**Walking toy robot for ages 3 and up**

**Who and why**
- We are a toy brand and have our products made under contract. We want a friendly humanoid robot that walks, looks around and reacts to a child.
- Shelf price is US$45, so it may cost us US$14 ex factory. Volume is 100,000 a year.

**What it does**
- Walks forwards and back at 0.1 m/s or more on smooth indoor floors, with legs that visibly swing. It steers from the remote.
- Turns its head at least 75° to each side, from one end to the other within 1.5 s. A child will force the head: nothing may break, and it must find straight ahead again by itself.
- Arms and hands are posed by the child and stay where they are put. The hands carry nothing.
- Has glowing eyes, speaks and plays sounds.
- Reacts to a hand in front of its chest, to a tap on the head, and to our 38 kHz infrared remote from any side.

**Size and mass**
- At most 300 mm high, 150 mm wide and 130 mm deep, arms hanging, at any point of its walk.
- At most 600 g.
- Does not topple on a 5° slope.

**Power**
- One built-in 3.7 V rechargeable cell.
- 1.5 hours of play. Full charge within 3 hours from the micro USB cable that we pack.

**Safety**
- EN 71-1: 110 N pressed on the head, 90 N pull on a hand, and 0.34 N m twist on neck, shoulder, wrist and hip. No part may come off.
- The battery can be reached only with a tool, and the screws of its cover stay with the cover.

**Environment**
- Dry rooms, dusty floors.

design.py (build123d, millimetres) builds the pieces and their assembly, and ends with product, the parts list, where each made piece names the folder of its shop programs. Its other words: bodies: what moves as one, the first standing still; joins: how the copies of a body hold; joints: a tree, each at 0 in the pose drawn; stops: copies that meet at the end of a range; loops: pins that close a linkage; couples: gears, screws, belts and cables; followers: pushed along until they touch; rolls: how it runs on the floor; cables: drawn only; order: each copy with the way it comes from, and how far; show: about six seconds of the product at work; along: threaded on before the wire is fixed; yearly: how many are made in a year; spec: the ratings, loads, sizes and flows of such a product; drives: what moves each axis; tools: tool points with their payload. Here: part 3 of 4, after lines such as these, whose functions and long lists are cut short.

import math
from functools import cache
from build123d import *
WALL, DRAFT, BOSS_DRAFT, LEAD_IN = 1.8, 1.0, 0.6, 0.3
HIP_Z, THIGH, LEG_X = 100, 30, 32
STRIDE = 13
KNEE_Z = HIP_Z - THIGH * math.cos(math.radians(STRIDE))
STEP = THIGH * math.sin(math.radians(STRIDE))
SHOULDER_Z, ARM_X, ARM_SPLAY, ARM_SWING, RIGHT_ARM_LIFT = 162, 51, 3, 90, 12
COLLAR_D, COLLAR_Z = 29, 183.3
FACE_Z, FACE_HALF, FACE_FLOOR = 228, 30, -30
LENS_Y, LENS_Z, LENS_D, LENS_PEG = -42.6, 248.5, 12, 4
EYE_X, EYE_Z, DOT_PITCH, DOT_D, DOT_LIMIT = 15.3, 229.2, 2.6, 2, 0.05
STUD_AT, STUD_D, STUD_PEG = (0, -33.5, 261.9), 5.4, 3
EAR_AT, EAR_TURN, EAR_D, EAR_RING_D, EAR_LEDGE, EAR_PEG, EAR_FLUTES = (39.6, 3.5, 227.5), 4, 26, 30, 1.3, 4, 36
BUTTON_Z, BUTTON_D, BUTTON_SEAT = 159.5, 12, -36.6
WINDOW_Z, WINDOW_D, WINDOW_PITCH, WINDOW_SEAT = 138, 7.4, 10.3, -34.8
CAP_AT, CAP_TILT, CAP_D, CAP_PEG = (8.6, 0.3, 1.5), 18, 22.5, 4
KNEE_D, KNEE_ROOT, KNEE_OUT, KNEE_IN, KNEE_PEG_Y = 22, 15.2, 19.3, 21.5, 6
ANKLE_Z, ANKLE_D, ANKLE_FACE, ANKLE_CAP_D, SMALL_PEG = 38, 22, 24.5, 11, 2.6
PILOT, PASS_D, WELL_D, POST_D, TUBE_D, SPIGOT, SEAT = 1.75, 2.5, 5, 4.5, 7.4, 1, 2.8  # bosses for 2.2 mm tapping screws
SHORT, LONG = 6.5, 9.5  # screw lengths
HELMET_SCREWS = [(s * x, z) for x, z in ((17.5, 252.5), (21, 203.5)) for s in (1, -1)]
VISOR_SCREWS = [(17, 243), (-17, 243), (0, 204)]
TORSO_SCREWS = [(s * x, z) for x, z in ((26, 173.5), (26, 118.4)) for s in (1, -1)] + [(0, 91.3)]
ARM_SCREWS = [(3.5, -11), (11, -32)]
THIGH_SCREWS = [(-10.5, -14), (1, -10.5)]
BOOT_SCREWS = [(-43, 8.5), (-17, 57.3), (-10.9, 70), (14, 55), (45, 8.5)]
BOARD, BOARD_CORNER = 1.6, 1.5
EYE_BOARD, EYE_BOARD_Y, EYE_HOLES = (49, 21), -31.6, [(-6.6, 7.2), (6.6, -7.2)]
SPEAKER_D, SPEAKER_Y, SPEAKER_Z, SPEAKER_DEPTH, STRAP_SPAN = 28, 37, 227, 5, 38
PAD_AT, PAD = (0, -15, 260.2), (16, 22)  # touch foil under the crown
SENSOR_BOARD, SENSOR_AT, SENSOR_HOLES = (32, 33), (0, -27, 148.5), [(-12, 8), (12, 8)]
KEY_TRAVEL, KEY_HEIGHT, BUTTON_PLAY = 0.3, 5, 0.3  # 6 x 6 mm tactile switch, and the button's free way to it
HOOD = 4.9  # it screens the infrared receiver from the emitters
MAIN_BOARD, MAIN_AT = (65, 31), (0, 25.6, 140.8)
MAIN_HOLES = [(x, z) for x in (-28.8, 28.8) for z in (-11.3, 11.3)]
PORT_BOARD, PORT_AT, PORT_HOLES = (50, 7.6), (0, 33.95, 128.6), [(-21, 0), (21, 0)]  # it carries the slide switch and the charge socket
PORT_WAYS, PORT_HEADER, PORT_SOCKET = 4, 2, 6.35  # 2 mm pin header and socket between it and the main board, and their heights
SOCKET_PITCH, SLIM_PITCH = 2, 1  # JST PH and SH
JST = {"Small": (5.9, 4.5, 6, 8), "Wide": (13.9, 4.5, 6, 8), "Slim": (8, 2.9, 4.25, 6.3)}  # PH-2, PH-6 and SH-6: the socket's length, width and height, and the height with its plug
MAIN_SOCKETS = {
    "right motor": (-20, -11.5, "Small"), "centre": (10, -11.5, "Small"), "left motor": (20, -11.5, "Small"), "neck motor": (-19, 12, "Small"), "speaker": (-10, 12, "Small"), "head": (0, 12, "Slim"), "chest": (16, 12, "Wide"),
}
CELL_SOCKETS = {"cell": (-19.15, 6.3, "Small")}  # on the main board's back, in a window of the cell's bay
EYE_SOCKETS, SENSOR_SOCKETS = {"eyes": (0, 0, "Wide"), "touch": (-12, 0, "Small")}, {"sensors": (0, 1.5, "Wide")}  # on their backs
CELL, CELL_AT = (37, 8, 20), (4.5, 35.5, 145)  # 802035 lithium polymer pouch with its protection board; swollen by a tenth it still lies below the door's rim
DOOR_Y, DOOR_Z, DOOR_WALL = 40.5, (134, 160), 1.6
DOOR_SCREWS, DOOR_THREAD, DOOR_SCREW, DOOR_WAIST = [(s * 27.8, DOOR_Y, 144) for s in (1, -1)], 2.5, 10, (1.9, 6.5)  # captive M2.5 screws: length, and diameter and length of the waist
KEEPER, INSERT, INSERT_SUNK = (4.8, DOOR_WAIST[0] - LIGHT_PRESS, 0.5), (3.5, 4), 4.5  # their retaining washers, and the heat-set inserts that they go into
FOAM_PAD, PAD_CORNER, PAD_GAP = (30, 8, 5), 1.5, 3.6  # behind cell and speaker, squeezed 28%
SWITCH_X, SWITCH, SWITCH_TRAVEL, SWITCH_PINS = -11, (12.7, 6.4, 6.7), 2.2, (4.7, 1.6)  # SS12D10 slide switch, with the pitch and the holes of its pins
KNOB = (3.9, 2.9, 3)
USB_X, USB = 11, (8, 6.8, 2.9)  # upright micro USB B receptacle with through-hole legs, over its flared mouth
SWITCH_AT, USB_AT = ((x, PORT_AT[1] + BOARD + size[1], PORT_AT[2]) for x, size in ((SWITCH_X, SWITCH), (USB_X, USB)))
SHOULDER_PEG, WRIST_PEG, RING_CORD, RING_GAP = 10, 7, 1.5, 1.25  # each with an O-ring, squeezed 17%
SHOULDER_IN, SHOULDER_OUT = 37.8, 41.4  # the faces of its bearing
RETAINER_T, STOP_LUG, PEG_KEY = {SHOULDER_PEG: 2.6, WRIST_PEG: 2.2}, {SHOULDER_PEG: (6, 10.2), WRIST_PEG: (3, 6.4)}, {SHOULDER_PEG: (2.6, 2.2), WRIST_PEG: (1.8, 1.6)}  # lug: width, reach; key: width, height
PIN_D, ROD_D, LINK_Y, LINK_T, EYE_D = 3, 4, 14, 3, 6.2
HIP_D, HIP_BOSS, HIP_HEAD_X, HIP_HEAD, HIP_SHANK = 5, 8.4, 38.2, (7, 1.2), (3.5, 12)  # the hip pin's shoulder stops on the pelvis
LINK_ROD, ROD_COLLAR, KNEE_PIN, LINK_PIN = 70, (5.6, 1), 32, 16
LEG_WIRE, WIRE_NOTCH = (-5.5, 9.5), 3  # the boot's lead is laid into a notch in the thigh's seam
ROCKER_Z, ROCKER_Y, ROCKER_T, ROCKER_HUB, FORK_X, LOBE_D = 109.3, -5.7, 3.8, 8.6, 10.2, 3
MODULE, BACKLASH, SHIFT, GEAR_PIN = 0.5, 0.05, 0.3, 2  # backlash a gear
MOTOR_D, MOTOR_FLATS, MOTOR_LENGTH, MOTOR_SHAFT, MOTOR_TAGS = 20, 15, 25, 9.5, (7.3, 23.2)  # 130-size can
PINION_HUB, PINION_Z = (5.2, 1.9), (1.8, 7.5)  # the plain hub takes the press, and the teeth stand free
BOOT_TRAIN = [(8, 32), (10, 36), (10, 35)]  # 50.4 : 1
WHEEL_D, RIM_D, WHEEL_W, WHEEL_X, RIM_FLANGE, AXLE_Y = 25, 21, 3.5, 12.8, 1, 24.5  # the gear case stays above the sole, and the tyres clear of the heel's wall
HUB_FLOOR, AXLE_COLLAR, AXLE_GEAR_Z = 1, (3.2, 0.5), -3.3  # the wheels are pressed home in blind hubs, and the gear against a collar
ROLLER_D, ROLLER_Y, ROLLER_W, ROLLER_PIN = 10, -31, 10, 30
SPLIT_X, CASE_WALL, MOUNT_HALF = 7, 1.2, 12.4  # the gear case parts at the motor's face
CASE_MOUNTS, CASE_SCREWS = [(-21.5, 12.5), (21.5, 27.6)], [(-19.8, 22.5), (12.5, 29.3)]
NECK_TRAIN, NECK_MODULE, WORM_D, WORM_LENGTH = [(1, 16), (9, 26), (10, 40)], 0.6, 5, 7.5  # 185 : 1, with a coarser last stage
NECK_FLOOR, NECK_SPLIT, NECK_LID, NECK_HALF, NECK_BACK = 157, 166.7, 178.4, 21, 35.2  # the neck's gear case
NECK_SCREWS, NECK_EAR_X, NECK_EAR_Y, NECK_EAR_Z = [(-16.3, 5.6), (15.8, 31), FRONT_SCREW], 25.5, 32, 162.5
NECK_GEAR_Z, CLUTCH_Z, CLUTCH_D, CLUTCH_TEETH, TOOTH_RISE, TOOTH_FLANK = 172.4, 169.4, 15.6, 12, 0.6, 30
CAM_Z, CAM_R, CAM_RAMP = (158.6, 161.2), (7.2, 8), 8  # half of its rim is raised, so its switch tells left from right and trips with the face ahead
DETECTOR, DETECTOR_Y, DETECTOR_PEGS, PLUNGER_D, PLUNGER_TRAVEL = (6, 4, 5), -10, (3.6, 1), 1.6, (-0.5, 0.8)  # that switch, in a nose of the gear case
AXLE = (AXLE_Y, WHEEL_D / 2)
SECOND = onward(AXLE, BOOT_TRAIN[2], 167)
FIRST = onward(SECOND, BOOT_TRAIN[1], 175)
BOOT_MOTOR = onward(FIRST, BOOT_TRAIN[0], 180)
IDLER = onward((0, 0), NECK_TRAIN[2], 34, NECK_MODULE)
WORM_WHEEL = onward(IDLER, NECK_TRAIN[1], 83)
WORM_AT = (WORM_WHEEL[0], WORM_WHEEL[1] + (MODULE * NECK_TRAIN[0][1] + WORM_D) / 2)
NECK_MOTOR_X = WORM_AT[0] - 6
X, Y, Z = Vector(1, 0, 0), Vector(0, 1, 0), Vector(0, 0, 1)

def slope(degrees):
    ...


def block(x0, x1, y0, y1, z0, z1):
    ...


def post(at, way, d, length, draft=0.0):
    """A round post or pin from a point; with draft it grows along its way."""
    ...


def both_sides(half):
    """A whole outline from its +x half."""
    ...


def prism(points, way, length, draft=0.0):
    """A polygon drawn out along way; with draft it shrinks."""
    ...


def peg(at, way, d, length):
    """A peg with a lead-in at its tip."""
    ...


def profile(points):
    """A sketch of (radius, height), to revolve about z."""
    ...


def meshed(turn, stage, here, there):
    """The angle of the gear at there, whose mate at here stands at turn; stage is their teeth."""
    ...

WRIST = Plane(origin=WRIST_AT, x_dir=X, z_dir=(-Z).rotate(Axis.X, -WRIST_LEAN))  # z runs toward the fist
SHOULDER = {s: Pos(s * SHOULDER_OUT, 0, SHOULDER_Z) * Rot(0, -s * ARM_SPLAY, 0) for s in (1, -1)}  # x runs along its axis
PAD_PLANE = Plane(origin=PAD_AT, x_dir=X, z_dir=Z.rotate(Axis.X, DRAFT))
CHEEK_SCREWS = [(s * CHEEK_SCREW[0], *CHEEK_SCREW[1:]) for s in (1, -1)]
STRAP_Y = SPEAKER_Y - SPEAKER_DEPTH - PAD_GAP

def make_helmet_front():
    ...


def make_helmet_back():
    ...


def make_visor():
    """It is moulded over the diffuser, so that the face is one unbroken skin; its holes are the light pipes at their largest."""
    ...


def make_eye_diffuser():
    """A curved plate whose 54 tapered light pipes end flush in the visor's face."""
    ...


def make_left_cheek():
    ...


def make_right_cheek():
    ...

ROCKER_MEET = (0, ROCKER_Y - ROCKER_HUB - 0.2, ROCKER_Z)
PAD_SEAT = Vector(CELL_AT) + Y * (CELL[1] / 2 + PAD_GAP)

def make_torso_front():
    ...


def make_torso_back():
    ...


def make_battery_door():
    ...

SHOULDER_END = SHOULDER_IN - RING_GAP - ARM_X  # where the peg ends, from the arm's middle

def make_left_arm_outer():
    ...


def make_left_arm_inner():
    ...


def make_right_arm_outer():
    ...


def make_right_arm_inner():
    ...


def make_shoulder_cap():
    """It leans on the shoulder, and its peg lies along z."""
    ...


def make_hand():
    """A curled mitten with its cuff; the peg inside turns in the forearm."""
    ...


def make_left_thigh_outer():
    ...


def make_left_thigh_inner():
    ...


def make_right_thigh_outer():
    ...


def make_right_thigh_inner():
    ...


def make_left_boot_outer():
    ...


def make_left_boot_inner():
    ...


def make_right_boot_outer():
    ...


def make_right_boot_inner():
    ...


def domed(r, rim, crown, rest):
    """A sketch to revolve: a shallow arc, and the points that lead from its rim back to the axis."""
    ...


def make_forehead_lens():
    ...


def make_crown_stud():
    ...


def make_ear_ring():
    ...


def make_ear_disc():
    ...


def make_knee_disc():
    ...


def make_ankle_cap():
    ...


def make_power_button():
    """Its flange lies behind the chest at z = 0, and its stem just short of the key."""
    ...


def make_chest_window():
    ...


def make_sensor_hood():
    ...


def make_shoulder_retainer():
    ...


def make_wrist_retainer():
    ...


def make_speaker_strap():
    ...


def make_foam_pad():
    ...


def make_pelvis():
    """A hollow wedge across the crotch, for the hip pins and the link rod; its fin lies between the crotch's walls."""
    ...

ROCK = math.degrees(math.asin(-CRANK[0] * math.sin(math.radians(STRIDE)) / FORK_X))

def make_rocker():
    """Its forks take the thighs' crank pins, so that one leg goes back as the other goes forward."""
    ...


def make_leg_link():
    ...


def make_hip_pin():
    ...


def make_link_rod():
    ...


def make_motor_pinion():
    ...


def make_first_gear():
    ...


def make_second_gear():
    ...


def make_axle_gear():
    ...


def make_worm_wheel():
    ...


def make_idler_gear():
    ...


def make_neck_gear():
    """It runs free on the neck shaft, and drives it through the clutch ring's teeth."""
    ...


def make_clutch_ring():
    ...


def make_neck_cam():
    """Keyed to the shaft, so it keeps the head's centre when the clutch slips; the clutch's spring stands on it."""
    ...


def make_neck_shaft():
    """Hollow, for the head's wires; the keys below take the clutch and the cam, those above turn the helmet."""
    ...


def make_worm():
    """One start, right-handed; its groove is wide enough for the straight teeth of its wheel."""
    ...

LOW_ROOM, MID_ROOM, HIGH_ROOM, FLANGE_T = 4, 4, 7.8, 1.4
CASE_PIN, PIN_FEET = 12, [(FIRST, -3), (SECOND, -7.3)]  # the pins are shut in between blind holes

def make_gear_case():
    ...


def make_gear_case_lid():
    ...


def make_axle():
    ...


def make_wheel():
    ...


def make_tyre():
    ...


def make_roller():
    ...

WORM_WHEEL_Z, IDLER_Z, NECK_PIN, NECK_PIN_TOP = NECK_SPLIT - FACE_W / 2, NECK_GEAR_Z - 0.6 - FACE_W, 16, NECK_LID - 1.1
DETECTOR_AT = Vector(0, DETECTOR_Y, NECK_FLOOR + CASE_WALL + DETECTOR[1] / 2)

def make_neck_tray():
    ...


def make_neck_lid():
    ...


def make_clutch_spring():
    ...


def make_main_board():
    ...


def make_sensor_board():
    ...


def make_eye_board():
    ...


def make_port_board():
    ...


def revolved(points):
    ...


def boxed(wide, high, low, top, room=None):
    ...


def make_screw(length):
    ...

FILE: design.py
@cache
def make_dowel(d, length):
    return revolved([(0, 0), (0.4 * d, 0), (d / 2, 0.1 * d), (d / 2, length - 0.1 * d), (0.4 * d, length), (0, length)])


@cache
def make_friction_ring(peg_d):
    with BuildPart() as ring:
        Torus((peg_d + RING_CORD) / 2, RING_CORD / 2)
    return ring.part


@cache
def make_door_screw():
    """Its thread is pushed through the retaining washer, which then grips the waist and keeps it in the door."""
    r, (waist, long) = DOOR_THREAD / 2, DOOR_WAIST
    with BuildPart() as screw:
        revolve(profile([(0, 2.1), (1.6, 2.1), (2.5, 1.2), (2.5, 0), (waist / 2, 0), (waist / 2, -long), (r, -long), (r, LEAD_IN - DOOR_SCREW), (r - LEAD_IN, -DOOR_SCREW), (0, -DOOR_SCREW)]), Axis.Z)
        add([block(-1.3, 1.3, -0.3, 0.3, 0.8, 3), block(-0.3, 0.3, -1.3, 1.3, 0.8, 3)], mode=Mode.SUBTRACT)
    return screw.part


def sleeve(outside, inside, length):
    return revolved([(inside / 2, 0), (outside / 2, 0), (outside / 2, -length), (inside / 2, -length)])


@cache
def make_door_washer():
    return sleeve(*KEEPER)


@cache
def make_door_insert():
    return sleeve(INSERT[0], DOOR_THREAD, INSERT[1])


PLUNGER_TIP = -DETECTOR_Y - sum(CAM_R) / 2 + 0.01  # it stands half way up the cam's ramp


@cache
def make_centre_switch_body():
    wide, high, deep = DETECTOR
    with BuildPart() as body:
        add(boxed(wide, high, -deep, 0, post((0, 0, -2 - PLUNGER_TRAVEL[1]), Z, PLUNGER_D + 0.06, deep)))
        add([peg((s * DETECTOR_PEGS[0] / 2, -high / 2, -deep / 2), -Y, DETECTOR_PEGS[1], 1) for s in (1, -1)])
    return body.part


@cache
def make_centre_switch_plunger():
    r = PLUNGER_D / 2
    with BuildPart() as plunger:
        revolve(domed(r, PLUNGER_TIP - r, PLUNGER_TIP, [(r, -2), (0, -2)]), Axis.Z)
    return plunger.part


@cache
def make_motor_can():
    """Its face is at z = 0, and its flats face along y."""
    with BuildPart() as can:
        revolve(profile([(0, -MOTOR_LENGTH - 2), (5, -MOTOR_LENGTH - 2), (5, -MOTOR_LENGTH), (MOTOR_D / 2, -MOTOR_LENGTH), (MOTOR_D / 2, 0), (3, 0), (3, 1.6), (1.02, 1.6), (1.02, -22), (0, -22)]), Axis.Z)
        Box(MOTOR_D + 2, MOTOR_FLATS, 60, mode=Mode.INTERSECT)
    return can.part


@cache
def make_motor_shaft():
    return revolved([(0, -21.9), (1, -21.9), (1, MOTOR_SHAFT - 0.2), (0.8, MOTOR_SHAFT), (0, MOTOR_SHAFT)])


@cache
def make_speaker():
    r = SPEAKER_D / 2
    return revolved([(0, 1), (r - 1.5, 0.4), (r - 1.5, 0), (r, 0), (r, 2), (8, 3), (7, SPEAKER_DEPTH), (0, SPEAKER_DEPTH)])


@cache
def make_touch_foil():
    return boxed(*PAD, -0.1, 0)


@cache
def make_cell():
    with BuildPart() as cell:
        Box(*CELL)
        fillet(cell.edges().filter_by(Axis.X), 2)
    return cell.part


@cache
def make_key_body():
    return boxed(6, 6, 0, 3.5, post((0, 0, 1.5 - KEY_TRAVEL), Z, 3.56, 3))


@cache
def make_key_plunger():
    return revolved([(0, 1.5), (1.75, 1.5), (1.75, KEY_HEIGHT), (0, KEY_HEIGHT)])


@cache
def make_switch_body():
    long, wide = (KNOB[0] + SWITCH_TRAVEL) / 2, KNOB[1] / 2 + 0.03
    return boxed(SWITCH[0], SWITCH[2], -SWITCH[1], 0, block(-long, long, -wide, wide, -2, 1))


@cache
def make_switch_knob():
    return boxed(*KNOB[:2], -1.97, KNOB[2])


@cache
def make_charge_socket():
    with BuildPart() as socket:
        add(boxed(USB[0], USB[2], -USB[1], 0))
        add(prism([(x, y, -3.5) for x, y in both_sides([(0, 0.93), (3.45, 0.93), (3.45, -0.2), (2.7, -0.93), (0, -0.93)])], Z, 5), mode=Mode.SUBTRACT)
    return socket.part


def port_pins(low, high):
    return [block(x - 0.25, x + 0.25, -0.25, 0.25, low, high) for x in (SOCKET_PITCH * (k - (PORT_WAYS - 1) / 2) for k in range(PORT_WAYS))]


@cache
def make_port_header():
    with BuildPart() as header:
        add(boxed(PORT_WAYS * SOCKET_PITCH, SOCKET_PITCH, 0, PORT_HEADER))
        add(port_pins(PORT_HEADER, PORT_HEADER + 4))
    return header.part


@cache
def make_port_socket():
    return boxed(PORT_WAYS * SOCKET_PITCH + 0.4, SOCKET_PITCH + 0.4, 0, PORT_SOCKET, port_pins(1.5, PORT_SOCKET))


@cache
def make_socket(kind):
    long, wide, high, _ = JST[kind]
    return boxed(long, wide, 0, high, [block(0.5 - long / 2, long / 2 - 0.5, 0.5 - wide / 2, wide / 2 - 0.5, 1.8, 7), block(-0.6, 0.6, -wide, 0, 1.8, 7)])


@cache
def make_plug(kind):
    long, wide, _, top = JST[kind]
    with BuildPart() as plug:
        add(block(0.48 - long / 2, long / 2 - 0.48, 0.48 - wide / 2, wide / 2 - 0.48, 1.8, top))  # a friction lock
        add(block(-0.55, 0.55, -wide / 2, 0, 1.8, top))  # its key
    return plug.part


# ---------------------------------------------------------------- places
SIDES = (1, -1)  # left, right


def facing(at, way, across=None):
    return Location(Plane(origin=at, x_dir=across, z_dir=way))


def screwed(at, way, seat=SEAT):
    """The place of a screw that goes along way, its head that far before at."""
    return facing(Vector(at) - way * seat, -way)


def turn(at, z, angle, flipped=False):
    return Pos(*at, z) * Rot(0, 0, angle) * Rot(180 * flipped, 0, 0)


LIFT = {1: 0, -1: RIGHT_ARM_LIFT}
ARM_AT = {s: SHOULDER[s] * Pos(s * (ARM_X - SHOULDER_OUT), 0, 0) * Rot(-LIFT[s], 0, 0) for s in SIDES}
HAND_AT = {s: ARM_AT[s] * Location(WRIST) * Rot(0, 0, 90 - 90 * s) for s in SIDES}
PEG_ENDS = {SHOULDER_PEG: [ARM_AT[s] * facing(X * s * SHOULDER_END, X * s, Y) for s in SIDES], WRIST_PEG: [HAND_AT[s] * Pos(0, 0, -WALL - RING_GAP) for s in SIDES]}
THIGH_AT = {s: Pos(s * LEG_X, 0, HIP_Z) * Rot(-s * STRIDE, 0, 0) for s in SIDES}
BOOT_AT = {s: Pos(s * LEG_X, -s * STEP, 0) for s in SIDES}
DRIVE_AT = {s: BOOT_AT[s] * facing(X * SPLIT_X, X, Y) for s in SIDES}  # the same gearbox, the same way round, in both boots
EAR_PLACES = [facing((s * EAR_AT[0], *EAR_AT[1:]), (X * s).rotate(Axis.Z, s * EAR_TURN)) for s in SIDES]
WHEEL_PLACES = [BOOT_AT[s] * facing((k * WHEEL_X, *AXLE), X * k) for s in SIDES for k in SIDES]
MAIN_PLACE, SENSOR_PLACE, EYE_PLACE = (facing(at, -Y, X) for at in (MAIN_AT, SENSOR_AT, (0, EYE_BOARD_Y, EYE_Z)))
PORT_PLACE, DETECTOR_PLACE = facing(PORT_AT, Y, X), facing(DETECTOR_AT, Y, -X)
SOCKETS = {name: (MAIN_PLACE * Pos(x, y, BOARD), kind) for name, (x, y, kind) in MAIN_SOCKETS.items()}
SOCKETS |= {name: (place * turn((x, y), 0, angle, True), kind) for place, sockets, angle in ((MAIN_PLACE, CELL_SOCKETS, -90), (EYE_PLACE, EYE_SOCKETS, 0), (SENSOR_PLACE, SENSOR_SOCKETS, 0)) for name, (x, y, kind) in sockets.items()}
KEY_PLACE = facing((0, SENSOR_AT[1] - BOARD, BUTTON_Z), -Y, X)
NECK_MOTOR_PLACE = facing((NECK_MOTOR_X, WORM_AT[1], NECK_SPLIT), X, Y)

FIRST_TURN = meshed(0, BOOT_TRAIN[0], BOOT_MOTOR, FIRST)
SECOND_TURN = meshed(FIRST_TURN, BOOT_TRAIN[1], FIRST, SECOND)
AXLE_TURN = meshed(SECOND_TURN, BOOT_TRAIN[2], SECOND, AXLE)
IDLER_TURN = meshed(0, NECK_TRAIN[2][::-1], (0, 0), IDLER)
WORM_WHEEL_TURN = meshed(IDLER_TURN, NECK_TRAIN[1][::-1], IDLER, WORM_WHEEL)
WORM_TURN = NECK_TRAIN[0][1] * (WORM_WHEEL_TURN - 90)

if __name__ == "__main__":
    short, long = make_screw(SHORT), make_screw(LONG)

    assembly = Compound(children=[
        Location() * make_torso_back(),  # Torso back-1
        Location() * make_torso_front(),  # Torso front-1
        *[screwed(at, -Y) * long for at in [*((x, 0, z) for x, z in TORSO_SCREWS), ROCKER_MEET]],  # Torso screw
        Location() * make_battery_door(),  # Battery door-1
        *[screwed(at, -Y, DOOR_WALL) * make_door_screw() for at in DOOR_SCREWS],  # Door screw
        *[facing(at, Y) * make_door_washer() for at in DOOR_SCREWS],  # Door washer
        *[facing(Vector(at) - Y * INSERT_SUNK, Y) * make_door_insert() for at in DOOR_SCREWS],  # Door insert
        Pos(CELL_AT) * make_cell(),  # Cell-1
        facing(PAD_SEAT + Y * (FOAM_PAD[2] - PAD_GAP) / 2, -Y, X) * make_foam_pad(),  # Foam pad-1
        PORT_PLACE * make_port_board(),  # Port board-1
        *[PORT_PLACE * turn(at, 0, 0, True) * short for at in PORT_HOLES],  # Port board screw
        facing(PORT_AT, -Y, X) * make_port_header(),  # Port header-1
        facing((PORT_AT[0], MAIN_AT[1], PORT_AT[2]), Y, X) * make_port_socket(),  # Port socket-1
        facing(SWITCH_AT, Y, X) * make_switch_body(),  # Switch body-1
        facing(Vector(SWITCH_AT) + X * SWITCH_TRAVEL / 2, Y, X) * make_switch_knob(),  # Switch knob-1
        facing(USB_AT, Y, X) * make_charge_socket(),  # Charge socket-1
        MAIN_PLACE * make_main_board(),  # Main board-1
        *[MAIN_PLACE * Pos(x, y, BOARD) * short for x, y in MAIN_HOLES],  # Main board screw
        SENSOR_PLACE * make_sensor_board(),  # Sensor board-1
        *[SENSOR_PLACE * Pos(x, y, 0) * Rot(180, 0, 0) * short for x, y in SENSOR_HOLES],  # Sensor board screw
        *[place * make_socket(kind) for place, kind in SOCKETS.values() if kind == "Small"],  # Small socket
        *[place * make_plug(kind) for place, kind in SOCKETS.values() if kind == "Small"],  # Small plug
        *[place * make_socket(kind) for place, kind in SOCKETS.values() if kind == "Wide"],  # Wide socket
        *[place * make_plug(kind) for place, kind in SOCKETS.values() if kind == "Wide"],  # Wide plug
        SOCKETS["head"][0] * make_socket("Slim"),  # Slim socket-1
        SOCKETS["head"][0] * make_plug("Slim"),  # Slim plug-1
        KEY_PLACE * make_key_body(),  # Key body-1
        KEY_PLACE * make_key_plunger(),  # Key plunger-1
        facing((0, BUTTON_SEAT, BUTTON_Z), -Y) * make_power_button(),  # Power button-1
        *[facing((k * WINDOW_PITCH, WINDOW_SEAT, WINDOW_Z), -Y) * make_chest_window() for k in (-1, 0, 1)],  # Chest window
        facing((0, WINDOW_SEAT + 1 + HOOD, WINDOW_Z), -Y) * make_sensor_hood(),  # Sensor hood-1

        Pos(0, 0, NECK_SPLIT) * make_neck_tray(),  # Neck tray-1
        Pos(0, 0, NECK_SPLIT) * make_neck_lid(),  # Neck lid-1
        *[screwed((*at, NECK_SPLIT), Z) * long for at in NECK_SCREWS],  # Neck case screw
        *[screwed((s * NECK_EAR_X, NECK_EAR_Y, NECK_EAR_Z), Y, 2) * short for s in SIDES],  # Neck mount screw
        *[Pos(*at, NECK_PIN_TOP - NECK_PIN) * make_dowel(GEAR_PIN, NECK_PIN) for at in (WORM_WHEEL, IDLER)],  # Neck gear pin
        *[place * make_motor_can() for place in [*(DRIVE_AT[s] * turn(BOOT_MOTOR, 0, 90) for s in SIDES), NECK_MOTOR_PLACE]],  # Motor can
        *[place * make_motor_shaft() for place in [*(DRIVE_AT[s] * turn(BOOT_MOTOR, 0, 90) for s in SIDES), NECK_MOTOR_PLACE]],  # Motor shaft
        facing((*WORM_AT, NECK_SPLIT), X, -Y) * Rot(0, 0, WORM_TURN) * make_worm(),  # Worm-1
        turn(WORM_WHEEL, WORM_WHEEL_Z, WORM_WHEEL_TURN) * make_worm_wheel(),  # Worm wheel-1
        turn(IDLER, IDLER_Z, IDLER_TURN) * make_idler_gear(),  # Idler gear-1
        Pos(0, 0, NECK_GEAR_Z) * make_neck_gear(),  # Neck gear-1
        Pos(0, 0, CLUTCH_Z) * make_clutch_ring(),  # Clutch ring-1
        Pos(0, 0, CAM_Z[1]) * make_clutch_spring(),  # Clutch spring-1
        Pos(0, 0, CAM_Z[0]) * make_neck_cam(),  # Neck cam-1
        DETECTOR_PLACE * make_centre_switch_body(),  # Centre switch body-1
        DETECTOR_PLACE * make_centre_switch_plunger(),  # Centre switch plunger-1
        Pos(0, 0, NECK_GEAR_Z + 3.1) * make_neck_shaft(),  # Neck shaft-1

        Location() * make_helmet_front(),  # Helmet front-1
        Location() * make_helmet_back(),  # Helmet back-1
        *[screwed((x, 0, z), -Y) * long for x, z in HELMET_SCREWS],  # Helmet screw
        Location() * make_visor(),  # Visor-1
        *[screwed((x, FACE_FLOOR, z), -Y, WALL) * short for x, z in VISOR_SCREWS],  # Visor screw
        Location() * make_eye_diffuser(),  # Eye diffuser-1
        facing((0, LENS_Y, LENS_Z), -Y) * make_forehead_lens(),  # Forehead lens-1
        Pos(STUD_AT) * make_crown_stud(),  # Crown stud-1
        EYE_PLACE * make_eye_board(),  # Eye board-1
        *[EYE_PLACE * Pos(x, y, BOARD) * short for x, y in EYE_HOLES],  # Eye board screw
        Location(PAD_PLANE) * make_touch_foil(),  # Touch foil-1
        facing((0, SPEAKER_Y, SPEAKER_Z), -Y) * make_speaker(),  # Speaker-1
        facing((0, STRAP_Y, SPEAKER_Z), Y, X) * make_foam_pad(),  # Foam pad-2
        facing((0, STRAP_Y, SPEAKER_Z), -Y, X) * make_speaker_strap(),  # Speaker strap-1
        *[screwed((s * STRAP_SPAN / 2, STRAP_Y, SPEAKER_Z), Y, BOARD) * short for s in SIDES],  # Strap screw
        Location() * make_left_cheek(),  # Left cheek-1
        Location() * make_right_cheek(),  # Right cheek-1
        *[screwed(at, -Y) * short for at in CHEEK_SCREWS],  # Cheek screw
        *[place * make_ear_ring() for place in EAR_PLACES],  # Ear ring
        *[place * make_ear_disc() for place in EAR_PLACES],  # Ear disc

        ARM_AT[1] * make_left_arm_outer(),  # Left arm outer-1
        ARM_AT[1] * make_left_arm_inner(),  # Left arm inner-1
        ARM_AT[-1] * make_right_arm_outer(),  # Right arm outer-1
        ARM_AT[-1] * make_right_arm_inner(),  # Right arm inner-1
        *[ARM_AT[s] * screwed((0, y, z), X * s) * short for s in SIDES for y, z in ARM_SCREWS],  # Arm screw
        *[ARM_AT[s] * facing((s * CAP_AT[0], *CAP_AT[1:]), X * s, Y * s) * make_shoulder_cap() for s in SIDES],  # Shoulder cap
        *[HAND_AT[s] * make_hand() for s in SIDES],  # Hand
        *[end * Pos(0, 0, RING_GAP / 2) * make_friction_ring(SHOULDER_PEG) for end in PEG_ENDS[SHOULDER_PEG]],  # Shoulder ring
        *[end * Pos(0, 0, RING_GAP / 2) * make_friction_ring(WRIST_PEG) for end in PEG_ENDS[WRIST_PEG]],  # Wrist ring
        *[end * Pos(0, 0, -RETAINER_T[SHOULDER_PEG]) * make_shoulder_retainer() for end in PEG_ENDS[SHOULDER_PEG]],  # Shoulder retainer
        *[end * Pos(0, 0, -RETAINER_T[WRIST_PEG]) * make_wrist_retainer() for end in PEG_ENDS[WRIST_PEG]],  # Wrist retainer
        *[end * screwed((0, 0, 0), Z, RETAINER_T[SHOULDER_PEG]) * long for end in PEG_ENDS[SHOULDER_PEG]],  # Shoulder screw
        *[end * screwed((0, 0, 0), Z, RETAINER_T[WRIST_PEG]) * long for end in PEG_ENDS[WRIST_PEG]],  # Wrist screw

        Pos(0, 0, HIP_Z) * make_pelvis(),  # Pelvis-1
        facing((0, LINK_Y, HIP_Z), X) * make_link_rod(),  # Link rod-1
        *[facing((s * HIP_HEAD_X, 0, HIP_Z), X * s) * make_hip_pin() for s in SIDES],  # Hip pin
        facing((0, ROCKER_Y, ROCKER_Z), -Y, X) * Rot(0, 0, ROCK) * make_rocker(),  # Rocker-1
        THIGH_AT[1] * make_left_thigh_outer(),  # Left thigh outer-1
        THIGH_AT[1] * make_left_thigh_inner(),  # Left thigh inner-1
        THIGH_AT[-1] * make_right_thigh_outer(),  # Right thigh outer-1
        THIGH_AT[-1] * make_right_thigh_inner(),  # Right thigh inner-1
        *[THIGH_AT[s] * screwed((0, y, z), X * s) * long for s in SIDES for y, z in THIGH_SCREWS],  # Thigh screw
        *[THIGH_AT[s] * facing((-KNEE_PIN / 2, 0, -THIGH), X) * make_dowel(PIN_D, KNEE_PIN) for s in SIDES],  # Knee pin
        *[THIGH_AT[s] * facing((s * KNEE_OUT, 0, -THIGH), X * s, Y) * make_knee_disc() for s in SIDES],  # Knee disc
        *[Pos(0, LINK_Y, 0) * THIGH_AT[s] * facing((s * LINK_T / 2, 0, -THIGH / 2), X * -s, Z) * make_leg_link() for s in SIDES],  # Leg link

        BOOT_AT[1] * make_left_boot_outer(),  # Left boot outer-1
        BOOT_AT[1] * make_left_boot_inner(),  # Left boot inner-1
        BOOT_AT[-1] * make_right_boot_outer(),  # Right boot outer-1
        BOOT_AT[-1] * make_right_boot_inner(),  # Right boot inner-1
        *[BOOT_AT[s] * screwed((0, y, z), X * s) * short for s in SIDES for y, z in BOOT_SCREWS],  # Boot screw
        *[BOOT_AT[s] * facing((s * (ANKLE_FACE - 0.7), 0, ANKLE_Z), X * s) * make_ankle_cap() for s in SIDES],  # Ankle cap
        *[BOOT_AT[s] * facing((-LINK_PIN / 2, LINK_Y, KNEE_Z), X) * make_dowel(PIN_D, LINK_PIN) for s in SIDES],  # Link pin
        *[BOOT_AT[s] * facing((-ROLLER_PIN / 2, ROLLER_Y, ROLLER_D / 2), X) * make_dowel(GEAR_PIN, ROLLER_PIN) for s in SIDES],  # Roller pin
        *[BOOT_AT[s] * facing((k * (ROLLER_W + 0.1), ROLLER_Y, ROLLER_D / 2), X * -k) * make_roller() for s in SIDES for k in SIDES],  # Roller
        *[DRIVE_AT[s] * make_gear_case() for s in SIDES],  # Gear case
        *[DRIVE_AT[s] * make_gear_case_lid() for s in SIDES],  # Gear case lid
        *[DRIVE_AT[s] * Pos(*at, FLANGE_T) * short for s in SIDES for at in CASE_SCREWS],  # Gear case screw
        *[DRIVE_AT[s] * Pos(*at, foot) * make_dowel(GEAR_PIN, CASE_PIN) for s in SIDES for at, foot in PIN_FEET],  # Boot gear pin
        *[DRIVE_AT[s] * turn(BOOT_MOTOR, PINION_Z[0], 0) * make_motor_pinion() for s in SIDES],  # Motor pinion
        *[DRIVE_AT[s] * turn(FIRST, HIGH_ROOM - 0.6, FIRST_TURN, True) * make_first_gear() for s in SIDES],  # First gear
        *[DRIVE_AT[s] * turn(SECOND, MID_ROOM - 0.6, SECOND_TURN, True) * make_second_gear() for s in SIDES],  # Second gear
        *[DRIVE_AT[s] * turn(AXLE, AXLE_GEAR_Z, AXLE_TURN) * make_axle_gear() for s in SIDES],  # Axle gear
        *[BOOT_AT[s] * facing((0, *AXLE), X) * make_axle() for s in SIDES],  # Axle
        *[place * make_wheel() for place in WHEEL_PLACES],  # Wheel
        *[place * Pos(0, 0, RIM_FLANGE) * make_tyre() for place in WHEEL_PLACES],  # Tyre
    ])

# ---------------------------------------------------------------- the product
WHITE, BLACK, NATURAL = "#f1eff3 plastic", "#121214 plastic", "#efe9d8 plastic"
POM, MOTOR = "acetal (POM)", "130-size brushed DC motor 3.7 V 7100 rpm, 0.5 A at stall, with knurled shaft and suppression capacitor"
DETECTOR_SWITCH = "detector switch 6 x 5 x 4 with plunger, 50 mA, self-returning"
MADE = {
    ("ABS", WHITE): ["Torso back", "Torso front", "Battery door", "Helmet front", "Helmet back", "Left cheek", "Right cheek", "Speaker strap", "Pelvis", *(f"{side} {limb} {half}" for side in ("Left", "Right") for limb in ("arm", "thigh", "boot") for half in ("outer", "inner")), "Neck tray", "Neck lid"],
    ("ABS", BLACK): ["Power button", "Sensor hood", "Forehead lens", "Ear disc", "Shoulder cap", "Hand", "Knee disc", "Ankle cap", "Wheel"],
    ("ABS", "#b9bcc4 paint"): ["Ear ring"],
    ("PC", "#0b0b0d plastic"): ["Visor", "Chest window", "Crown stud"],
    ("PC", "#ff8a3c plastic"): ["Eye diffuser"],
    (POM, NATURAL): ["Worm", "Idler gear", "Clutch ring", "Neck cam", "Neck shaft", "Shoulder retainer", "Wrist retainer", "Rocker", "Leg link", "Roller", "Motor pinion", "Second gear", "Gear case", "Gear case lid"],
    ("PA6", NATURAL): ["Worm wheel", "Neck gear", "First gear", "Axle gear"],
    ("TPE", "black rubber"): ["Tyre"],
    ("foam", "dark grey foam"): ["Foam pad"],
    ("cold-heading steel C10C", "nickel"): ["Axle"],
    ("bolt steel 23MnB4", "nickel"): ["Hip pin", "Link rod"],
    ("spring steel", "steel"): ["Clutch spring"],
    ("FR4", "green"): ["Main board", "Sensor board", "Eye board", "Port board"],
}
STANDARD = {
    f"TAPPING 2.2x{LONG}": ["Torso screw", "Helmet screw", "Neck case screw", "Thigh screw", "Shoulder screw", "Wrist screw"],
    f"TAPPING 2.2x{SHORT}": ["Port board screw", "Main board screw", "Sensor board screw", "Neck mount screw", "Visor screw", "Eye board screw", "Strap screw", "Cheek screw", "Arm screw", "Boot screw", "Gear case screw"],
    f"ISO2338 2x{NECK_PIN}": ["Neck gear pin"], f"ISO2338 2x{CASE_PIN}": ["Boot gear pin"], f"ISO2338 2x{ROLLER_PIN}": ["Roller pin"],
    f"ISO2338 3x{KNEE_PIN}": ["Knee pin"], f"ISO2338 3x{LINK_PIN}": ["Link pin"],
    f"ORING {SHOULDER_PEG}x{RING_CORD}": ["Shoulder ring"], f"ORING {WRIST_PEG}x{RING_CORD}": ["Wrist ring"], f"INSERT M{DOOR_THREAD}x{INSERT[1]}": ["Door insert"],
}
UNITS = {
    "Motor can": (MOTOR, "steel", "zinc steel", 17), "Motor shaft": (MOTOR, "steel", "steel", 1),
    "Cell": ("lithium polymer cell 802035 3.7 V 500 mAh with protection circuit and thermistor", "aluminium", "aluminium", 10),
    "Speaker": ("loudspeaker 28 mm 8 ohm 0.5 W", "steel", "zinc steel", 6), "Touch foil": ("self-adhesive copper foil 16 x 22", "copper", "copper", 0.3),
    "Key body": ("tactile switch 6 x 6 x 5, 50 mA, self-returning", "PA6", "black plastic", 0.2), "Key plunger": ("tactile switch 6 x 6 x 5, 50 mA, self-returning", "PA6", "black plastic", 0.05),
    "Switch body": ("slide switch SS12D10 with detent, 2 A", "steel", "nickel", 1.2), "Switch knob": ("slide switch SS12D10 with detent, 2 A", "PA6", "black plastic", 0.1),
    "Centre switch body": (DETECTOR_SWITCH, "PA6", "black plastic", 0.15), "Centre switch plunger": (DETECTOR_SWITCH, POM, NATURAL, 0.02),
    "Charge socket": ("micro USB B receptacle, upright, through-hole, 5 V", "stainless steel 304", "nickel", 0.3),
    "Port header": ("pin header 1 x 4, 2 mm pitch, 2 A", "PA6", "black plastic", 0.1), "Port socket": ("header socket 1 x 4, 2 mm pitch, 2 A", "PA6", "black plastic", 0.2),
    "Small socket": ("JST B2B-PH socket 2 A", "PA6", NATURAL, 0.1), "Small plug": ("JST PHR-2 plug 2 A", "PA6", NATURAL, 0.1),
    "Wide socket": ("JST B6B-PH socket 2 A", "PA6", NATURAL, 0.3), "Wide plug": ("JST PHR-6 plug 2 A", "PA6", NATURAL, 0.3),
    "Slim socket": ("JST BM06B-SRSS socket 1 A", "PA6", NATURAL, 0.1), "Slim plug": ("JST SHR-06V-S plug 1 A", "PA6", NATURAL, 0.05),
}
CAPTIVE = {
    "Door screw": {
        "bought": f"captive pan head screw M{DOOR_THREAD} x {DOOR_SCREW} with waisted shank", "material": "cold-heading steel C10C", "finish": "zinc steel", "grams": 0.5,
        "threads": [{"male": True, "d": DOOR_THREAD, "pitch": 0.45, "from": [0, 0, -DOOR_WAIST[1]], "to": [0, 0, -DOOR_SCREW]}],
    },
    "Door washer": {"bought": f"push-on nylon retaining washer for M{DOOR_THREAD}", "material": "PA6", "finish": NATURAL, "grams": 0.01, "flexible": True},
}
NAMED = {1: "Left", -1: "Right"}
NUMBER = {1: 1, -1: 2}


def copies(name, count, first=1):
    return [f"{name}-{k}" for k in range(first, first + count)]


def of(s, name, count=1):
    """That side's copies of a piece which both sides have."""
    return copies(name, count, (NUMBER[s] - 1) * count + 1)


def one(s, *names):
    return [f"{name}-{NUMBER[s]}" for name in names]


def mates(part, *names):
    """The copies of these leads' sockets or plugs."""
    alike = lambda name: [other for other, (_, kind) in SOCKETS.items() if kind == SOCKETS[name][1]]
    return [f"{SOCKETS[name][1]} {part}-{alike(name).index(name) + 1}" for name in names]


def halves(s, limb):
    return [f"{NAMED[s]} {limb} {half}-1" for half in ("outer", "inner")]


def peg_set(s, joint):
    return one(s, *(f"{joint} {part}" for part in ("ring", "retainer", "screw")))


def spot(place, *point):
    return list((place * Pos(*point)).position)


def put(what, way=None, travel=None):
    step = {"put": [what] if isinstance(what, str) else what}
    return step | {"from": list(way), "travel": travel} if way else step


def group(name, *steps):
    return {"group": name, "steps": list(steps)}


def hinge(name, on, moves, at, axis, **more):
    return {"name": name, "type": "hinge", "on": on, "moves": moves, "at": list(at), "axis": list(axis), **more}


def ratio(stage):
    return -stage[1] / stage[0]


bodies = {
    "torso": ["Torso back-1"],
    "head": [
        "Helmet front-1", "Helmet back-1", "Visor-1", "Eye diffuser-1", "Forehead lens-1", "Crown stud-1", "Eye board-1", "Touch foil-1", "Speaker-1", "Foam pad-2", "Speaker strap-1", "Left cheek-1", "Right cheek-1", *mates("socket", *EYE_SOCKETS), *mates("plug", *EYE_SOCKETS),
        *copies("Helmet screw", 4), *copies("Visor screw", 3), *copies("Eye board screw", 2), *copies("Strap screw", 2), *copies("Cheek screw", 2), *copies("Ear ring", 2), *copies("Ear disc", 2),
        "Neck shaft-1", "Neck gear-1", "Clutch ring-1", "Clutch spring-1", "Neck cam-1",
    ],
    "neck idler": ["Idler gear-1"], "neck worm wheel": ["Worm wheel-1"], "neck rotor": ["Motor shaft-3", "Worm-1"],
    "rocker": ["Rocker-1"], "button": ["Power button-1"], "key": ["Key plunger-1"], "switch": ["Switch knob-1"], "centre switch": ["Centre switch plunger-1"],
}
joints = [
    hinge("neck", "torso", "head", (0, 0, COLLAR_Z), Z, range=[-90, 90]),
    hinge("neck idler", "torso", "neck idler", (*IDLER, IDLER_Z), Z), hinge("neck worm wheel", "torso", "neck worm wheel", (*WORM_WHEEL, NECK_SPLIT), Z), hinge("neck rotor", "torso", "neck rotor", (*WORM_AT, NECK_SPLIT), X),
    {"name": "button", "type": "slide", "on": "torso", "moves": "button", "at": [0, BUTTON_SEAT, BUTTON_Z], "axis": [0, 1, 0], "range": [0, BUTTON_PLAY + KEY_TRAVEL], "holds_by": "hand"},
    {"name": "key", "type": "slide", "on": "torso", "moves": "key", "at": list(KEY_PLACE.position), "axis": [0, 1, 0], "range": [0, KEY_TRAVEL]},
    {"name": "centre switch", "type": "slide", "on": "torso", "moves": "centre switch", "at": list(DETECTOR_AT), "axis": [0, -1, 0], "range": list(PLUNGER_TRAVEL)},
    {"name": "switch", "type": "slide", "on": "torso", "moves": "switch", "at": list(SWITCH_AT), "axis": [1, 0, 0], "range": [-SWITCH_TRAVEL, 0], "holds_by": ["Switch knob-1", "Switch body-1"]},
]
followers = [  # each switch's own spring pushes it out
    {"joint": "key", "between": ["Key plunger-1", "Power button-1"], "toward": -1}, {"joint": "centre switch", "between": ["Centre switch plunger-1", "Neck cam-1"], "toward": -1},
]
couples = [
    {"follows": "neck idler", "drive": "neck", "ratio": ratio(NECK_TRAIN[2]), "between": ["Idler gear-1", "Neck gear-1"]},
    {"follows": "neck worm wheel", "drive": "neck idler", "ratio": ratio(NECK_TRAIN[1]), "between": ["Worm wheel-1", "Idler gear-1"]},
    {"follows": "neck rotor", "drive": "neck worm wheel", "ratio": -ratio(NECK_TRAIN[0]), "between": ["Worm-1", "Worm wheel-1"]},
]
# The motors stall at 1.3 mN m on 3.7 V; the spur train passes 85% of it, and the worm train 40%, which the clutch limits.
drives = [{"joint": "neck", "by": ["Motor can-3", "Motor shaft-3"], "rated": 0.03, "peak": 0.07, "speed": 180}]
stops = [
    {"joint": "neck", "at": 90, "between": ["Helmet front-1", "Torso back-1"]}, {"joint": "neck", "at": -90, "between": ["Helmet front-1", "Torso back-1"]},
    {"joint": "button", "at": 0, "between": ["Power button-1", "Torso front-1"]}, {"joint": "key", "at": KEY_TRAVEL, "between": ["Key plunger-1", "Key body-1"]},
    {"joint": "centre switch", "at": PLUNGER_TRAVEL[1], "between": ["Centre switch plunger-1", "Centre switch body-1"]},
    {"joint": "switch", "at": 0, "between": ["Switch knob-1", "Switch body-1"]}, {"joint": "switch", "at": -SWITCH_TRAVEL, "between": ["Switch knob-1", "Switch body-1"]},
]
joins = [
    ["Forehead lens-1", "Visor-1", "glue"], ["Crown stud-1", "Helmet front-1", "glue"], ["Visor-1", "Eye diffuser-1", "overmould"], ["Touch foil-1", "Helmet front-1", "glue"],
    *([window, "Torso front-1", "glue"] for window in copies("Chest window", 3)), ["Sensor hood-1", "Chest window-2", "glue"],
    ["Foam pad-1", "Battery door-1", "glue"], ["Foam pad-2", "Speaker strap-1", "glue"],  # self-adhesive
    *([part, "Port board-1", "solder"] for part in ("Switch body-1", "Charge socket-1", "Port header-1")), *([part, "Main board-1", "solder"] for part in ["Port socket-1", *mates("socket", *MAIN_SOCKETS, *CELL_SOCKETS)]),
    *([part, "Eye board-1", "solder"] for part in mates("socket", *EYE_SOCKETS)), *([part, "Sensor board-1", "solder"] for part in ["Key body-1", *mates("socket", *SENSOR_SOCKETS)]),
    *([*pair, "press"] for pair in zip(mates("plug", *SOCKETS), mates("socket", *SOCKETS))),  # a friction lock that pulls apart by hand
    *([insert, "Torso back-1", "press"] for insert in copies("Door insert", 2)),  # pressed in hot
    *([*pair, "press"] for pair in zip(copies("Door washer", 2), copies("Door screw", 2))),
    ["Worm-1", "Motor shaft-3", "press"], ["Link rod-1", "Pelvis-1", "press"],
]
loops, wheels, limbs = [], [], []
for s in SIDES:
    side, n, out = NAMED[s].lower(), NUMBER[s], X * s
    swing, reach, arm_way, fist_way = sorted((0, 2 * s * STRIDE)), [LIFT[s] - ARM_SWING, LIFT[s] + ARM_SWING], Plane(SHOULDER[s]).x_dir, Plane(HAND_AT[s]).z_dir
    arm, thigh, boot = halves(s, "arm"), halves(s, "thigh"), halves(s, "boot")
    bodies |= {
        f"{side} arm": arm + of(s, "Arm screw", 2) + one(s, "Shoulder cap") + peg_set(s, "Shoulder"),
        f"{side} hand": one(s, "Hand") + peg_set(s, "Wrist"),
        f"{side} thigh": thigh + of(s, "Thigh screw", 2) + one(s, "Knee pin", "Knee disc"),
        f"{side} link": one(s, "Leg link"),
        f"{side} boot": boot + of(s, "Boot screw", 5) + of(s, "Gear case screw", 2) + of(s, "Boot gear pin", 2) + one(s, "Ankle cap", "Link pin", "Roller pin", "Gear case", "Gear case lid", "Motor can"),
        f"{side} wheels": one(s, "Axle", "Axle gear") + of(s, "Wheel", 2) + of(s, "Tyre", 2),
        f"{side} second gear": one(s, "Second gear"), f"{side} first gear": one(s, "First gear"), f"{side} rotor": one(s, "Motor shaft", "Motor pinion"),
        **{f"{side} roller {k}": [roller] for k, roller in enumerate(of(s, "Roller", 2), 1)},
    }
    joints += [
        hinge(f"{side} shoulder", "torso", f"{side} arm", SHOULDER[s].position, arm_way, range=reach, holds_by=[f"Shoulder ring-{n}", "Torso back-1"]),
        hinge(f"{side} wrist", f"{side} arm", f"{side} hand", HAND_AT[s].position, fist_way, range=[-ARM_SWING, ARM_SWING], holds_by=[f"Wrist ring-{n}", arm[0]]),
        hinge(f"{side} hip", "torso", f"{side} thigh", THIGH_AT[s].position, X, range=swing),
        hinge(f"{side} knee", f"{side} thigh", f"{side} boot", spot(BOOT_AT[s], 0, 0, KNEE_Z), X),
        hinge(f"{side} link", "torso", f"{side} link", (s * LEG_X, LINK_Y, HIP_Z), X),
        *(hinge(f"{side} {name}", f"{side} boot", f"{side} {name}", spot(DRIVE_AT[s], *at, 0), X) for name, at in (("wheels", AXLE), ("second gear", SECOND), ("first gear", FIRST), ("rotor", BOOT_MOTOR))),
        *(hinge(f"{side} roller {k}", f"{side} boot", f"{side} roller {k}", spot(BOOT_AT[s], (3 - 2 * k) * ROLLER_W / 2, ROLLER_Y, ROLLER_D / 2), X) for k in (1, 2)),
    ]
    loops.append({"between": [f"{side} link", f"{side} boot"], "at": spot(BOOT_AT[s], 0, LINK_Y, KNEE_Z), "axis": [1, 0, 0]})
    couples += [
        {"follows": f"{side} second gear", "drive": f"{side} wheels", "ratio": ratio(BOOT_TRAIN[2]), "between": one(s, "Second gear", "Axle gear")},
        {"follows": f"{side} first gear", "drive": f"{side} second gear", "ratio": ratio(BOOT_TRAIN[1]), "between": one(s, "First gear", "Second gear")},
        {"follows": f"{side} rotor", "drive": f"{side} first gear", "ratio": ratio(BOOT_TRAIN[0]), "between": one(s, "Motor pinion", "First gear")},
    ]
    drives.append({"joint": f"{side} wheels", "by": one(s, "Motor can", "Motor shaft"), "rated": 0.015, "peak": 0.055, "speed": 840})
    stops += [{"joint": f"{side} hip", "at": end, "between": [thigh[1], f"Leg link-{n}"]} for end in swing]
    stops += [{"joint": f"{side} shoulder", "at": end, "between": [f"Shoulder retainer-{n}", "Torso back-1"]} for end in reach]
    stops += [{"joint": f"{side} wrist", "at": end, "between": [f"Wrist retainer-{n}", arm[0]]} for end in (-ARM_SWING, ARM_SWING)]
    joins += [
        [f"Ear disc-{n}", f"{NAMED[s]} cheek-1", "glue"], [f"Shoulder cap-{n}", arm[0], "glue"], [f"Knee disc-{n}", thigh[0], "glue"], [f"Ankle cap-{n}", boot[0], "glue"], [f"Hip pin-{n}", "Pelvis-1", "press"],
        *([*one(s, *pair), "press"] for pair in (("Motor pinion", "Motor shaft"), ("Axle gear", "Axle"))),
        *([wheel, f"Axle-{n}", "press"] for wheel in of(s, "Wheel", 2)), *([tyre, wheel, "press"] for tyre, wheel in zip(of(s, "Tyre", 2), of(s, "Wheel", 2))),
    ]
    wheels += [[f"{side} wheels", *of(s, "Tyre", 2)], *([f"{side} roller {k}", roller] for k, roller in enumerate(of(s, "Roller", 2), 1))]
    inward = arm_way * -s
    limbs += [
        group(f"{side} motor", put(one(s, "Motor can", "Motor shaft")), put(one(s, "Motor pinion"), X, 8)),
        group(f"{side} axle", put(one(s, "Axle")), put(one(s, "Axle gear"), X, 16)),
        *(group(f"{side} wheel {k}", put(wheel), put(tyre, X * (3 - 2 * k), 6)) for k, wheel, tyre in zip((1, 2), of(s, "Wheel", 2), of(s, "Tyre", 2))),
        group(
            f"{side} gearbox", put(one(s, "Gear case")), put(of(s, "Boot gear pin", 2), X, 10), put(f"@{side} motor", X, 30), put(f"@{side} axle", X, 36), put(one(s, "Second gear"), X, 14), put(one(s, "First gear"), X, 12),
            put(one(s, "Gear case lid"), X, 14), put(of(s, "Gear case screw", 2), X, 16), put(f"@{side} wheel 1", X, 8), put(f"@{side} wheel 2", -X, 12),
        ),
        group(
            f"{side} boot", put(boot[0]), put(f"@{side} gearbox", -out, 25), put(one(s, "Roller pin", "Link pin"), -out, 18), *(put(roller, -out, 28) for roller in of(s, "Roller", 2)[::s]), put(one(s, "Leg link"), -out, 12),
            put(boot[1], -out, 25), put(of(s, "Boot screw", 5), -out, 32), put(one(s, "Ankle cap"), out, 8),
        ),
        group(f"{side} leg", put(thigh[0]), put(one(s, "Knee pin"), -out, 20), put(f"@{side} boot", -out, 50), put(thigh[1], -out, 36), put(of(s, "Thigh screw", 2), -out, 36), put(one(s, "Knee disc"), out, 10)),
        group(f"{side} hand", put(one(s, "Hand")), *(put(copy, -fist_way, 10) for copy in peg_set(s, "Wrist"))),
        group(
            f"{side} arm", put(arm[0]), put(f"@{side} hand", inward, 30) | {"turn": {"at": list(HAND_AT[s].position), "axis": list(fist_way), "angle": ARM_SWING - 2}}, put(arm[1], inward, 20),
            put(of(s, "Arm screw", 2), inward, 20), *(put(copy, inward, 10) for copy in peg_set(s, "Shoulder")), put(one(s, "Shoulder cap"), -inward, 10),
        ),
    ]
joints.append(hinge("rocker", "torso", "rocker", (0, ROCKER_Y - ROCKER_HUB / 2, ROCKER_Z), Y))
couples += [  # each crank pin lies in a fork of the rocker, which follows the sine of its swing; the ratio is the mean
    {"follows": "rocker", "drive": "left hip", "ratio": ROCK / STRIDE, "between": ["Rocker-1", "Left thigh inner-1"]},
    {"follows": "right hip", "drive": "rocker", "ratio": -STRIDE / ROCK, "between": ["Right thigh inner-1", "Rocker-1"]},
]

order = [
    *limbs,
    group("legs", put("Pelvis-1"), put("Link rod-1", X, 55), put("@left leg", X, 30), put("Hip pin-1", X, 45), put("@right leg", -X, 30), put("Hip pin-2", -X, 45)),
    group("eye board", put("Eye board-1"), put(mates("socket", *EYE_SOCKETS), Y, 5)),
    group("visor", put("Eye diffuser-1"), put("Visor-1", -Y, 20), put("Forehead lens-1", -Y, 10)),
    group("strap", put("Speaker strap-1"), put("Foam pad-2", Y, 5)),
    group("helmet back", put("Helmet back-1"), put("Speaker-1", -Y, 40), put("@strap", -Y, 36), put(copies("Strap screw", 2), -Y, 40)),
    group(
        "head", put("Helmet front-1"), {"put": ["Touch foil-1"], "path": [[0, 0, -3], [0, 32, 0]]}, put("@eye board", -Y, 25), put(copies("Eye board screw", 2), -Y, 22), put("@visor", -Y, 22), put(copies("Visor screw", 3), Y, 40),
        put(mates("plug", *EYE_SOCKETS), Y, 34), put("@helmet back", Y, 10), put(copies("Helmet screw", 4), Y, 55), put("Crown stud-1", Z, 25), put("Left cheek-1", X, 24), put("Right cheek-1", -X, 24), put(copies("Cheek screw", 2), Y, 50),
        *(put(f"{name}-{k}", Plane(place).z_dir, 10) for k, place in enumerate(EAR_PLACES, 1) for name in ("Ear ring", "Ear disc")),
    ),
    group("neck motor", put(["Motor can-3", "Motor shaft-3"]), put("Worm-1", X, 10)),
    group("clutch", put("Neck shaft-1"), put("Neck gear-1", -Z, 22), put("Clutch ring-1", -Z, 20), put("Clutch spring-1", -Z, 16), put("Neck cam-1", -Z, 8)),

    group(
        "neck drive", put("Neck tray-1"), put(copies("Neck gear pin", 2), Z, 14), put(["Centre switch body-1", "Centre switch plunger-1"], Z, 12), put("Worm wheel-1", Z, 14), put("@neck motor", Z, 22), put("Idler gear-1", Z, 12),
        put("@clutch", Z, 24), put("Neck lid-1", Z, 25), put(copies("Neck case screw", len(NECK_SCREWS)), -Z, 20), put("@head", Z, 14),
    ),
    group("main board", put("Main board-1"), put(mates("socket", *MAIN_SOCKETS), -Y, 5), put(["Port socket-1", *mates("socket", *CELL_SOCKETS)], Y, 5)),
    group("port board", put("Port board-1"), put(["Switch body-1", "Switch knob-1"], Y, 5), put("Charge socket-1", Y, 5), put("Port header-1", -Y, 5)),
    group("sensor board", put("Sensor board-1"), put(["Key body-1", "Key plunger-1"], -Y, 5), put(mates("socket", *SENSOR_SOCKETS), Y, 5)),
    group("chest", put("Torso front-1"), put(["Power button-1", *copies("Chest window", 3)], Y, 44), put("Sensor hood-1", Y, 38), put("@sensor board", Y, 36), put(copies("Sensor board screw", 2), Y, 36), put(mates("plug", *SENSOR_SOCKETS), Y, 30)),
    group("door", put("Battery door-1"), put("Foam pad-1", -Y, 5), put(copies("Door screw", 2), Y, 15), put(copies("Door washer", 2), -Y, 10)),
    put("Torso back-1"), put(copies("Door insert", 2), Y, 12), put("@port board", -Y, 50), put(copies("Port board screw", 2), -Y, 50), put("@main board", -Y, 40), put(copies("Main board screw", 4), -Y, 45),
    put("@neck drive", -Y, 70), put(copies("Neck mount screw", 2), -Y, 90), put("@legs", -Y, 70), put("Rocker-1", -Y, 55), put(["@left arm"], -Y, 70), put(["@right arm"], -Y, 70),
    put(mates("plug", *MAIN_SOCKETS), -Y, 80), put("@chest", -Y, 70), put(copies("Torso screw", 6), Y, 75),
    put(mates("plug", *CELL_SOCKETS), Y, 20), put("Cell-1", Y, 20), put("@door", Y, 20),
]

WIRE_D, WIRE_BEND = 0.8, 3.5  # 28 AWG
PAIR, SIX = ("red", "black"), ("red", "black", "yellow", "green", "blue", "white")


def plugged(name, body="torso"):
    place, kind = SOCKETS[name]
    return body, spot(place, 0, 0, JST[kind][3])


def along(body, *corners, place=Location()):
    return [(body, spot(place, *corner)) for corner in corners]


def lead(colours, way, first=X, last=X, side=None):
    """Wires side by side along a way of corners, which are rounded; at each end they spread along a row of terminals."""
    points, side = [Vector(p) for _, p in way], side or (X * (WIRE_D + 0.05) if len(colours) > 2 else (X + Y + Z) * (0.75 * WIRE_D))
    runs = [(b - a).normalized() for a, b in zip(points, points[1:])]
    stations = [(way[0][0], points[0], runs[0], first * SOCKET_PITCH)]
    for (body, _), corner, before, after in zip(way[1:], points[1:], runs, runs[1:]):
        back = max(WIRE_BEND * slope(before.get_angle(after) / 2), 1.2)
        stations += [(body, corner - before * back, before, side), (body, corner + after * back, after, side)]
    stations.append((way[-1][0], points[-1], runs[-1], last * SOCKET_PITCH))
    return [{"d": WIRE_D, "finish": f"{colour} plastic", "through": [[body, list(at + step * (k - (len(colours) - 1) / 2)), list(run)] for body, at, run, step in stations]} for k, colour in enumerate(colours)]


def leg_lead(s):
    side, (_, (x, y, z)), (motor_y, motor_z), tags = NAMED[s].lower(), plugged(f"{NAMED[s].lower()} motor"), BOOT_MOTOR, SPLIT_X - MOTOR_TAGS[1]
    return [
        plugged(f"{side} motor"), *along("torso", (x, 8, z), (s * (LEG_X - WIRE_NOTCH / 2), LEG_WIRE[0], z), (s * (LEG_X - WIRE_NOTCH / 2), LEG_WIRE[0], 120)),
        *along(f"{side} thigh", (-s * WIRE_NOTCH / 2, LEG_WIRE[0], 13.5), (-s * WIRE_NOTCH / 2, LEG_WIRE[0], 6.5), (-s * 4, -6.6, 0), (-s * 3, -4.7, -12), (-s * 3, -4.9, -21), place=THIGH_AT[s]),
        *along(f"{side} boot", (-s * 3, -4.9, KNEE_Z), (-s * 3, -5.5, 54), (tags, motor_y, 33), (tags, motor_y, motor_z + MOTOR_D / 2), place=BOOT_AT[s]),
    ]


# Rails: the cell gives 3.7 V through a 0.75 A polyfuse and the slide switch to all boards, 0.25 A in play; its thermistor works on its own protection circuit.
# The USB socket gives 5 V to the MCP73832, which charges the cell at 0.25 A and holds the drivers asleep meanwhile. The slide switch is the stop: it cuts all drives.
# Switch and USB socket reach the main board through the port board's pin header. The eye board makes a filtered 2.5 V for its touch sensor.
# Motors, 0.5 A at stall, two wires each: right boot and neck on the bridges of one AT8833, left boot on a second. The bridges return through one 0.2 ohm shunt,
# which limits them to 1 A in all (2 C); the controller reads it, and cuts a motor that has stalled for half a second.
# Head lead: supply, ground, two eye outputs, the touch input and the crown receiver's input; the eye board passes on to the foil. The voice chip drives the speaker's own pair through a bridge of emitter followers.
# Chest lead: supply, ground, two infrared outputs, the receiver's input and the key. The neck's centre switch has a pair of its own. No brakes, no encoders.
# Every lead comes finished, with its plugs (JST PH, 2 A; SH, 1 A, at the head lead's lower end): the speaker's and then the head lead's plug drop through the neck shaft.
NECK_TAGS = (NECK_MOTOR_X - MOTOR_LENGTH, WORM_AT[1] - MOTOR_TAGS[0], NECK_SPLIT)
UPPER_ROW, LOWER_ROW = (plugged(name)[1][2] for name in ("head", "centre"))
BAY_X, BAY_Y, BAY_Z = plugged("cell")[1]
OVER_CELL, CELL_LOW, CELL_HIGH = DOOR_Y + 0.8, CELL_AT[2] - 6.5, CELL_AT[2] + 6.5
cables = [
    *lead(PAIR[::-1], [*along(  # red goes to pin 1, the upper one
        "torso", (CELL_AT[0] - CELL[0] / 2, BAY_Y + 0.5, CELL_LOW), (BAY_X, BAY_Y + 0.5, CELL_LOW), (BAY_X, OVER_CELL, CELL_LOW), (22, OVER_CELL, CELL_LOW), (22, OVER_CELL, CELL_HIGH), (-12, OVER_CELL, CELL_HIGH), (BAY_X, OVER_CELL, BAY_Z),
    ), plugged("cell")], Z, Z),
    *(wire for s in SIDES for wire in lead(PAIR, leg_lead(s), X, Y)),
    *lead(PAIR, [*along("torso", NECK_TAGS, (-28, *NECK_TAGS[1:]), (-28, 7.5, UPPER_ROW), (MAIN_SOCKETS["neck motor"][0], 7.5, UPPER_ROW)), plugged("neck motor")], Z),
    *lead(PAIR, [*along("torso", DETECTOR_AT - Y * DETECTOR[2], (0, -22, DETECTOR_AT.Z), (20, -22, DETECTOR_AT.Z), (20, -12, LOWER_ROW), (MAIN_SOCKETS["centre"][0], -2, LOWER_ROW)), plugged("centre")]),
    *lead(SIX, [plugged("head"), *along("torso", (0, 0, UPPER_ROW)), *along("head", (0, 0, EYE_Z)), plugged("eyes", "head")], X * SLIM_PITCH / SOCKET_PITCH),
    *lead(SIX, [plugged("chest"), *along("torso", (MAIN_SOCKETS["chest"][0], 6, UPPER_ROW), (14.5, 6, 121.5), (11, -22, 121.5), (8, -22, 140), (5, -4, 140), (0, -4, plugged("sensors")[1][2])), plugged("sensors")]),
    *lead(PAIR, [
        plugged("speaker"), *along("torso", (MAIN_SOCKETS["speaker"][0], -2, UPPER_ROW), (0, -2, UPPER_ROW)),
        *along("head", (0, -2, 196), (-10, -2, 210), (-10, 12, SPEAKER_Z + 10), (0, 22, SPEAKER_Z + 10), (0, SPEAKER_Y - 2.7, SPEAKER_Z + 10)),
    ]),
    *lead(("orange",), [*along("head", spot(Location(PAD_PLANE), 0, 0, -0.1), (0, PAD_AT[1], 250), (-12, -10, 242), (EYE_SOCKETS["touch"][0], -10, EYE_Z)), plugged("touch", "head")]),
]
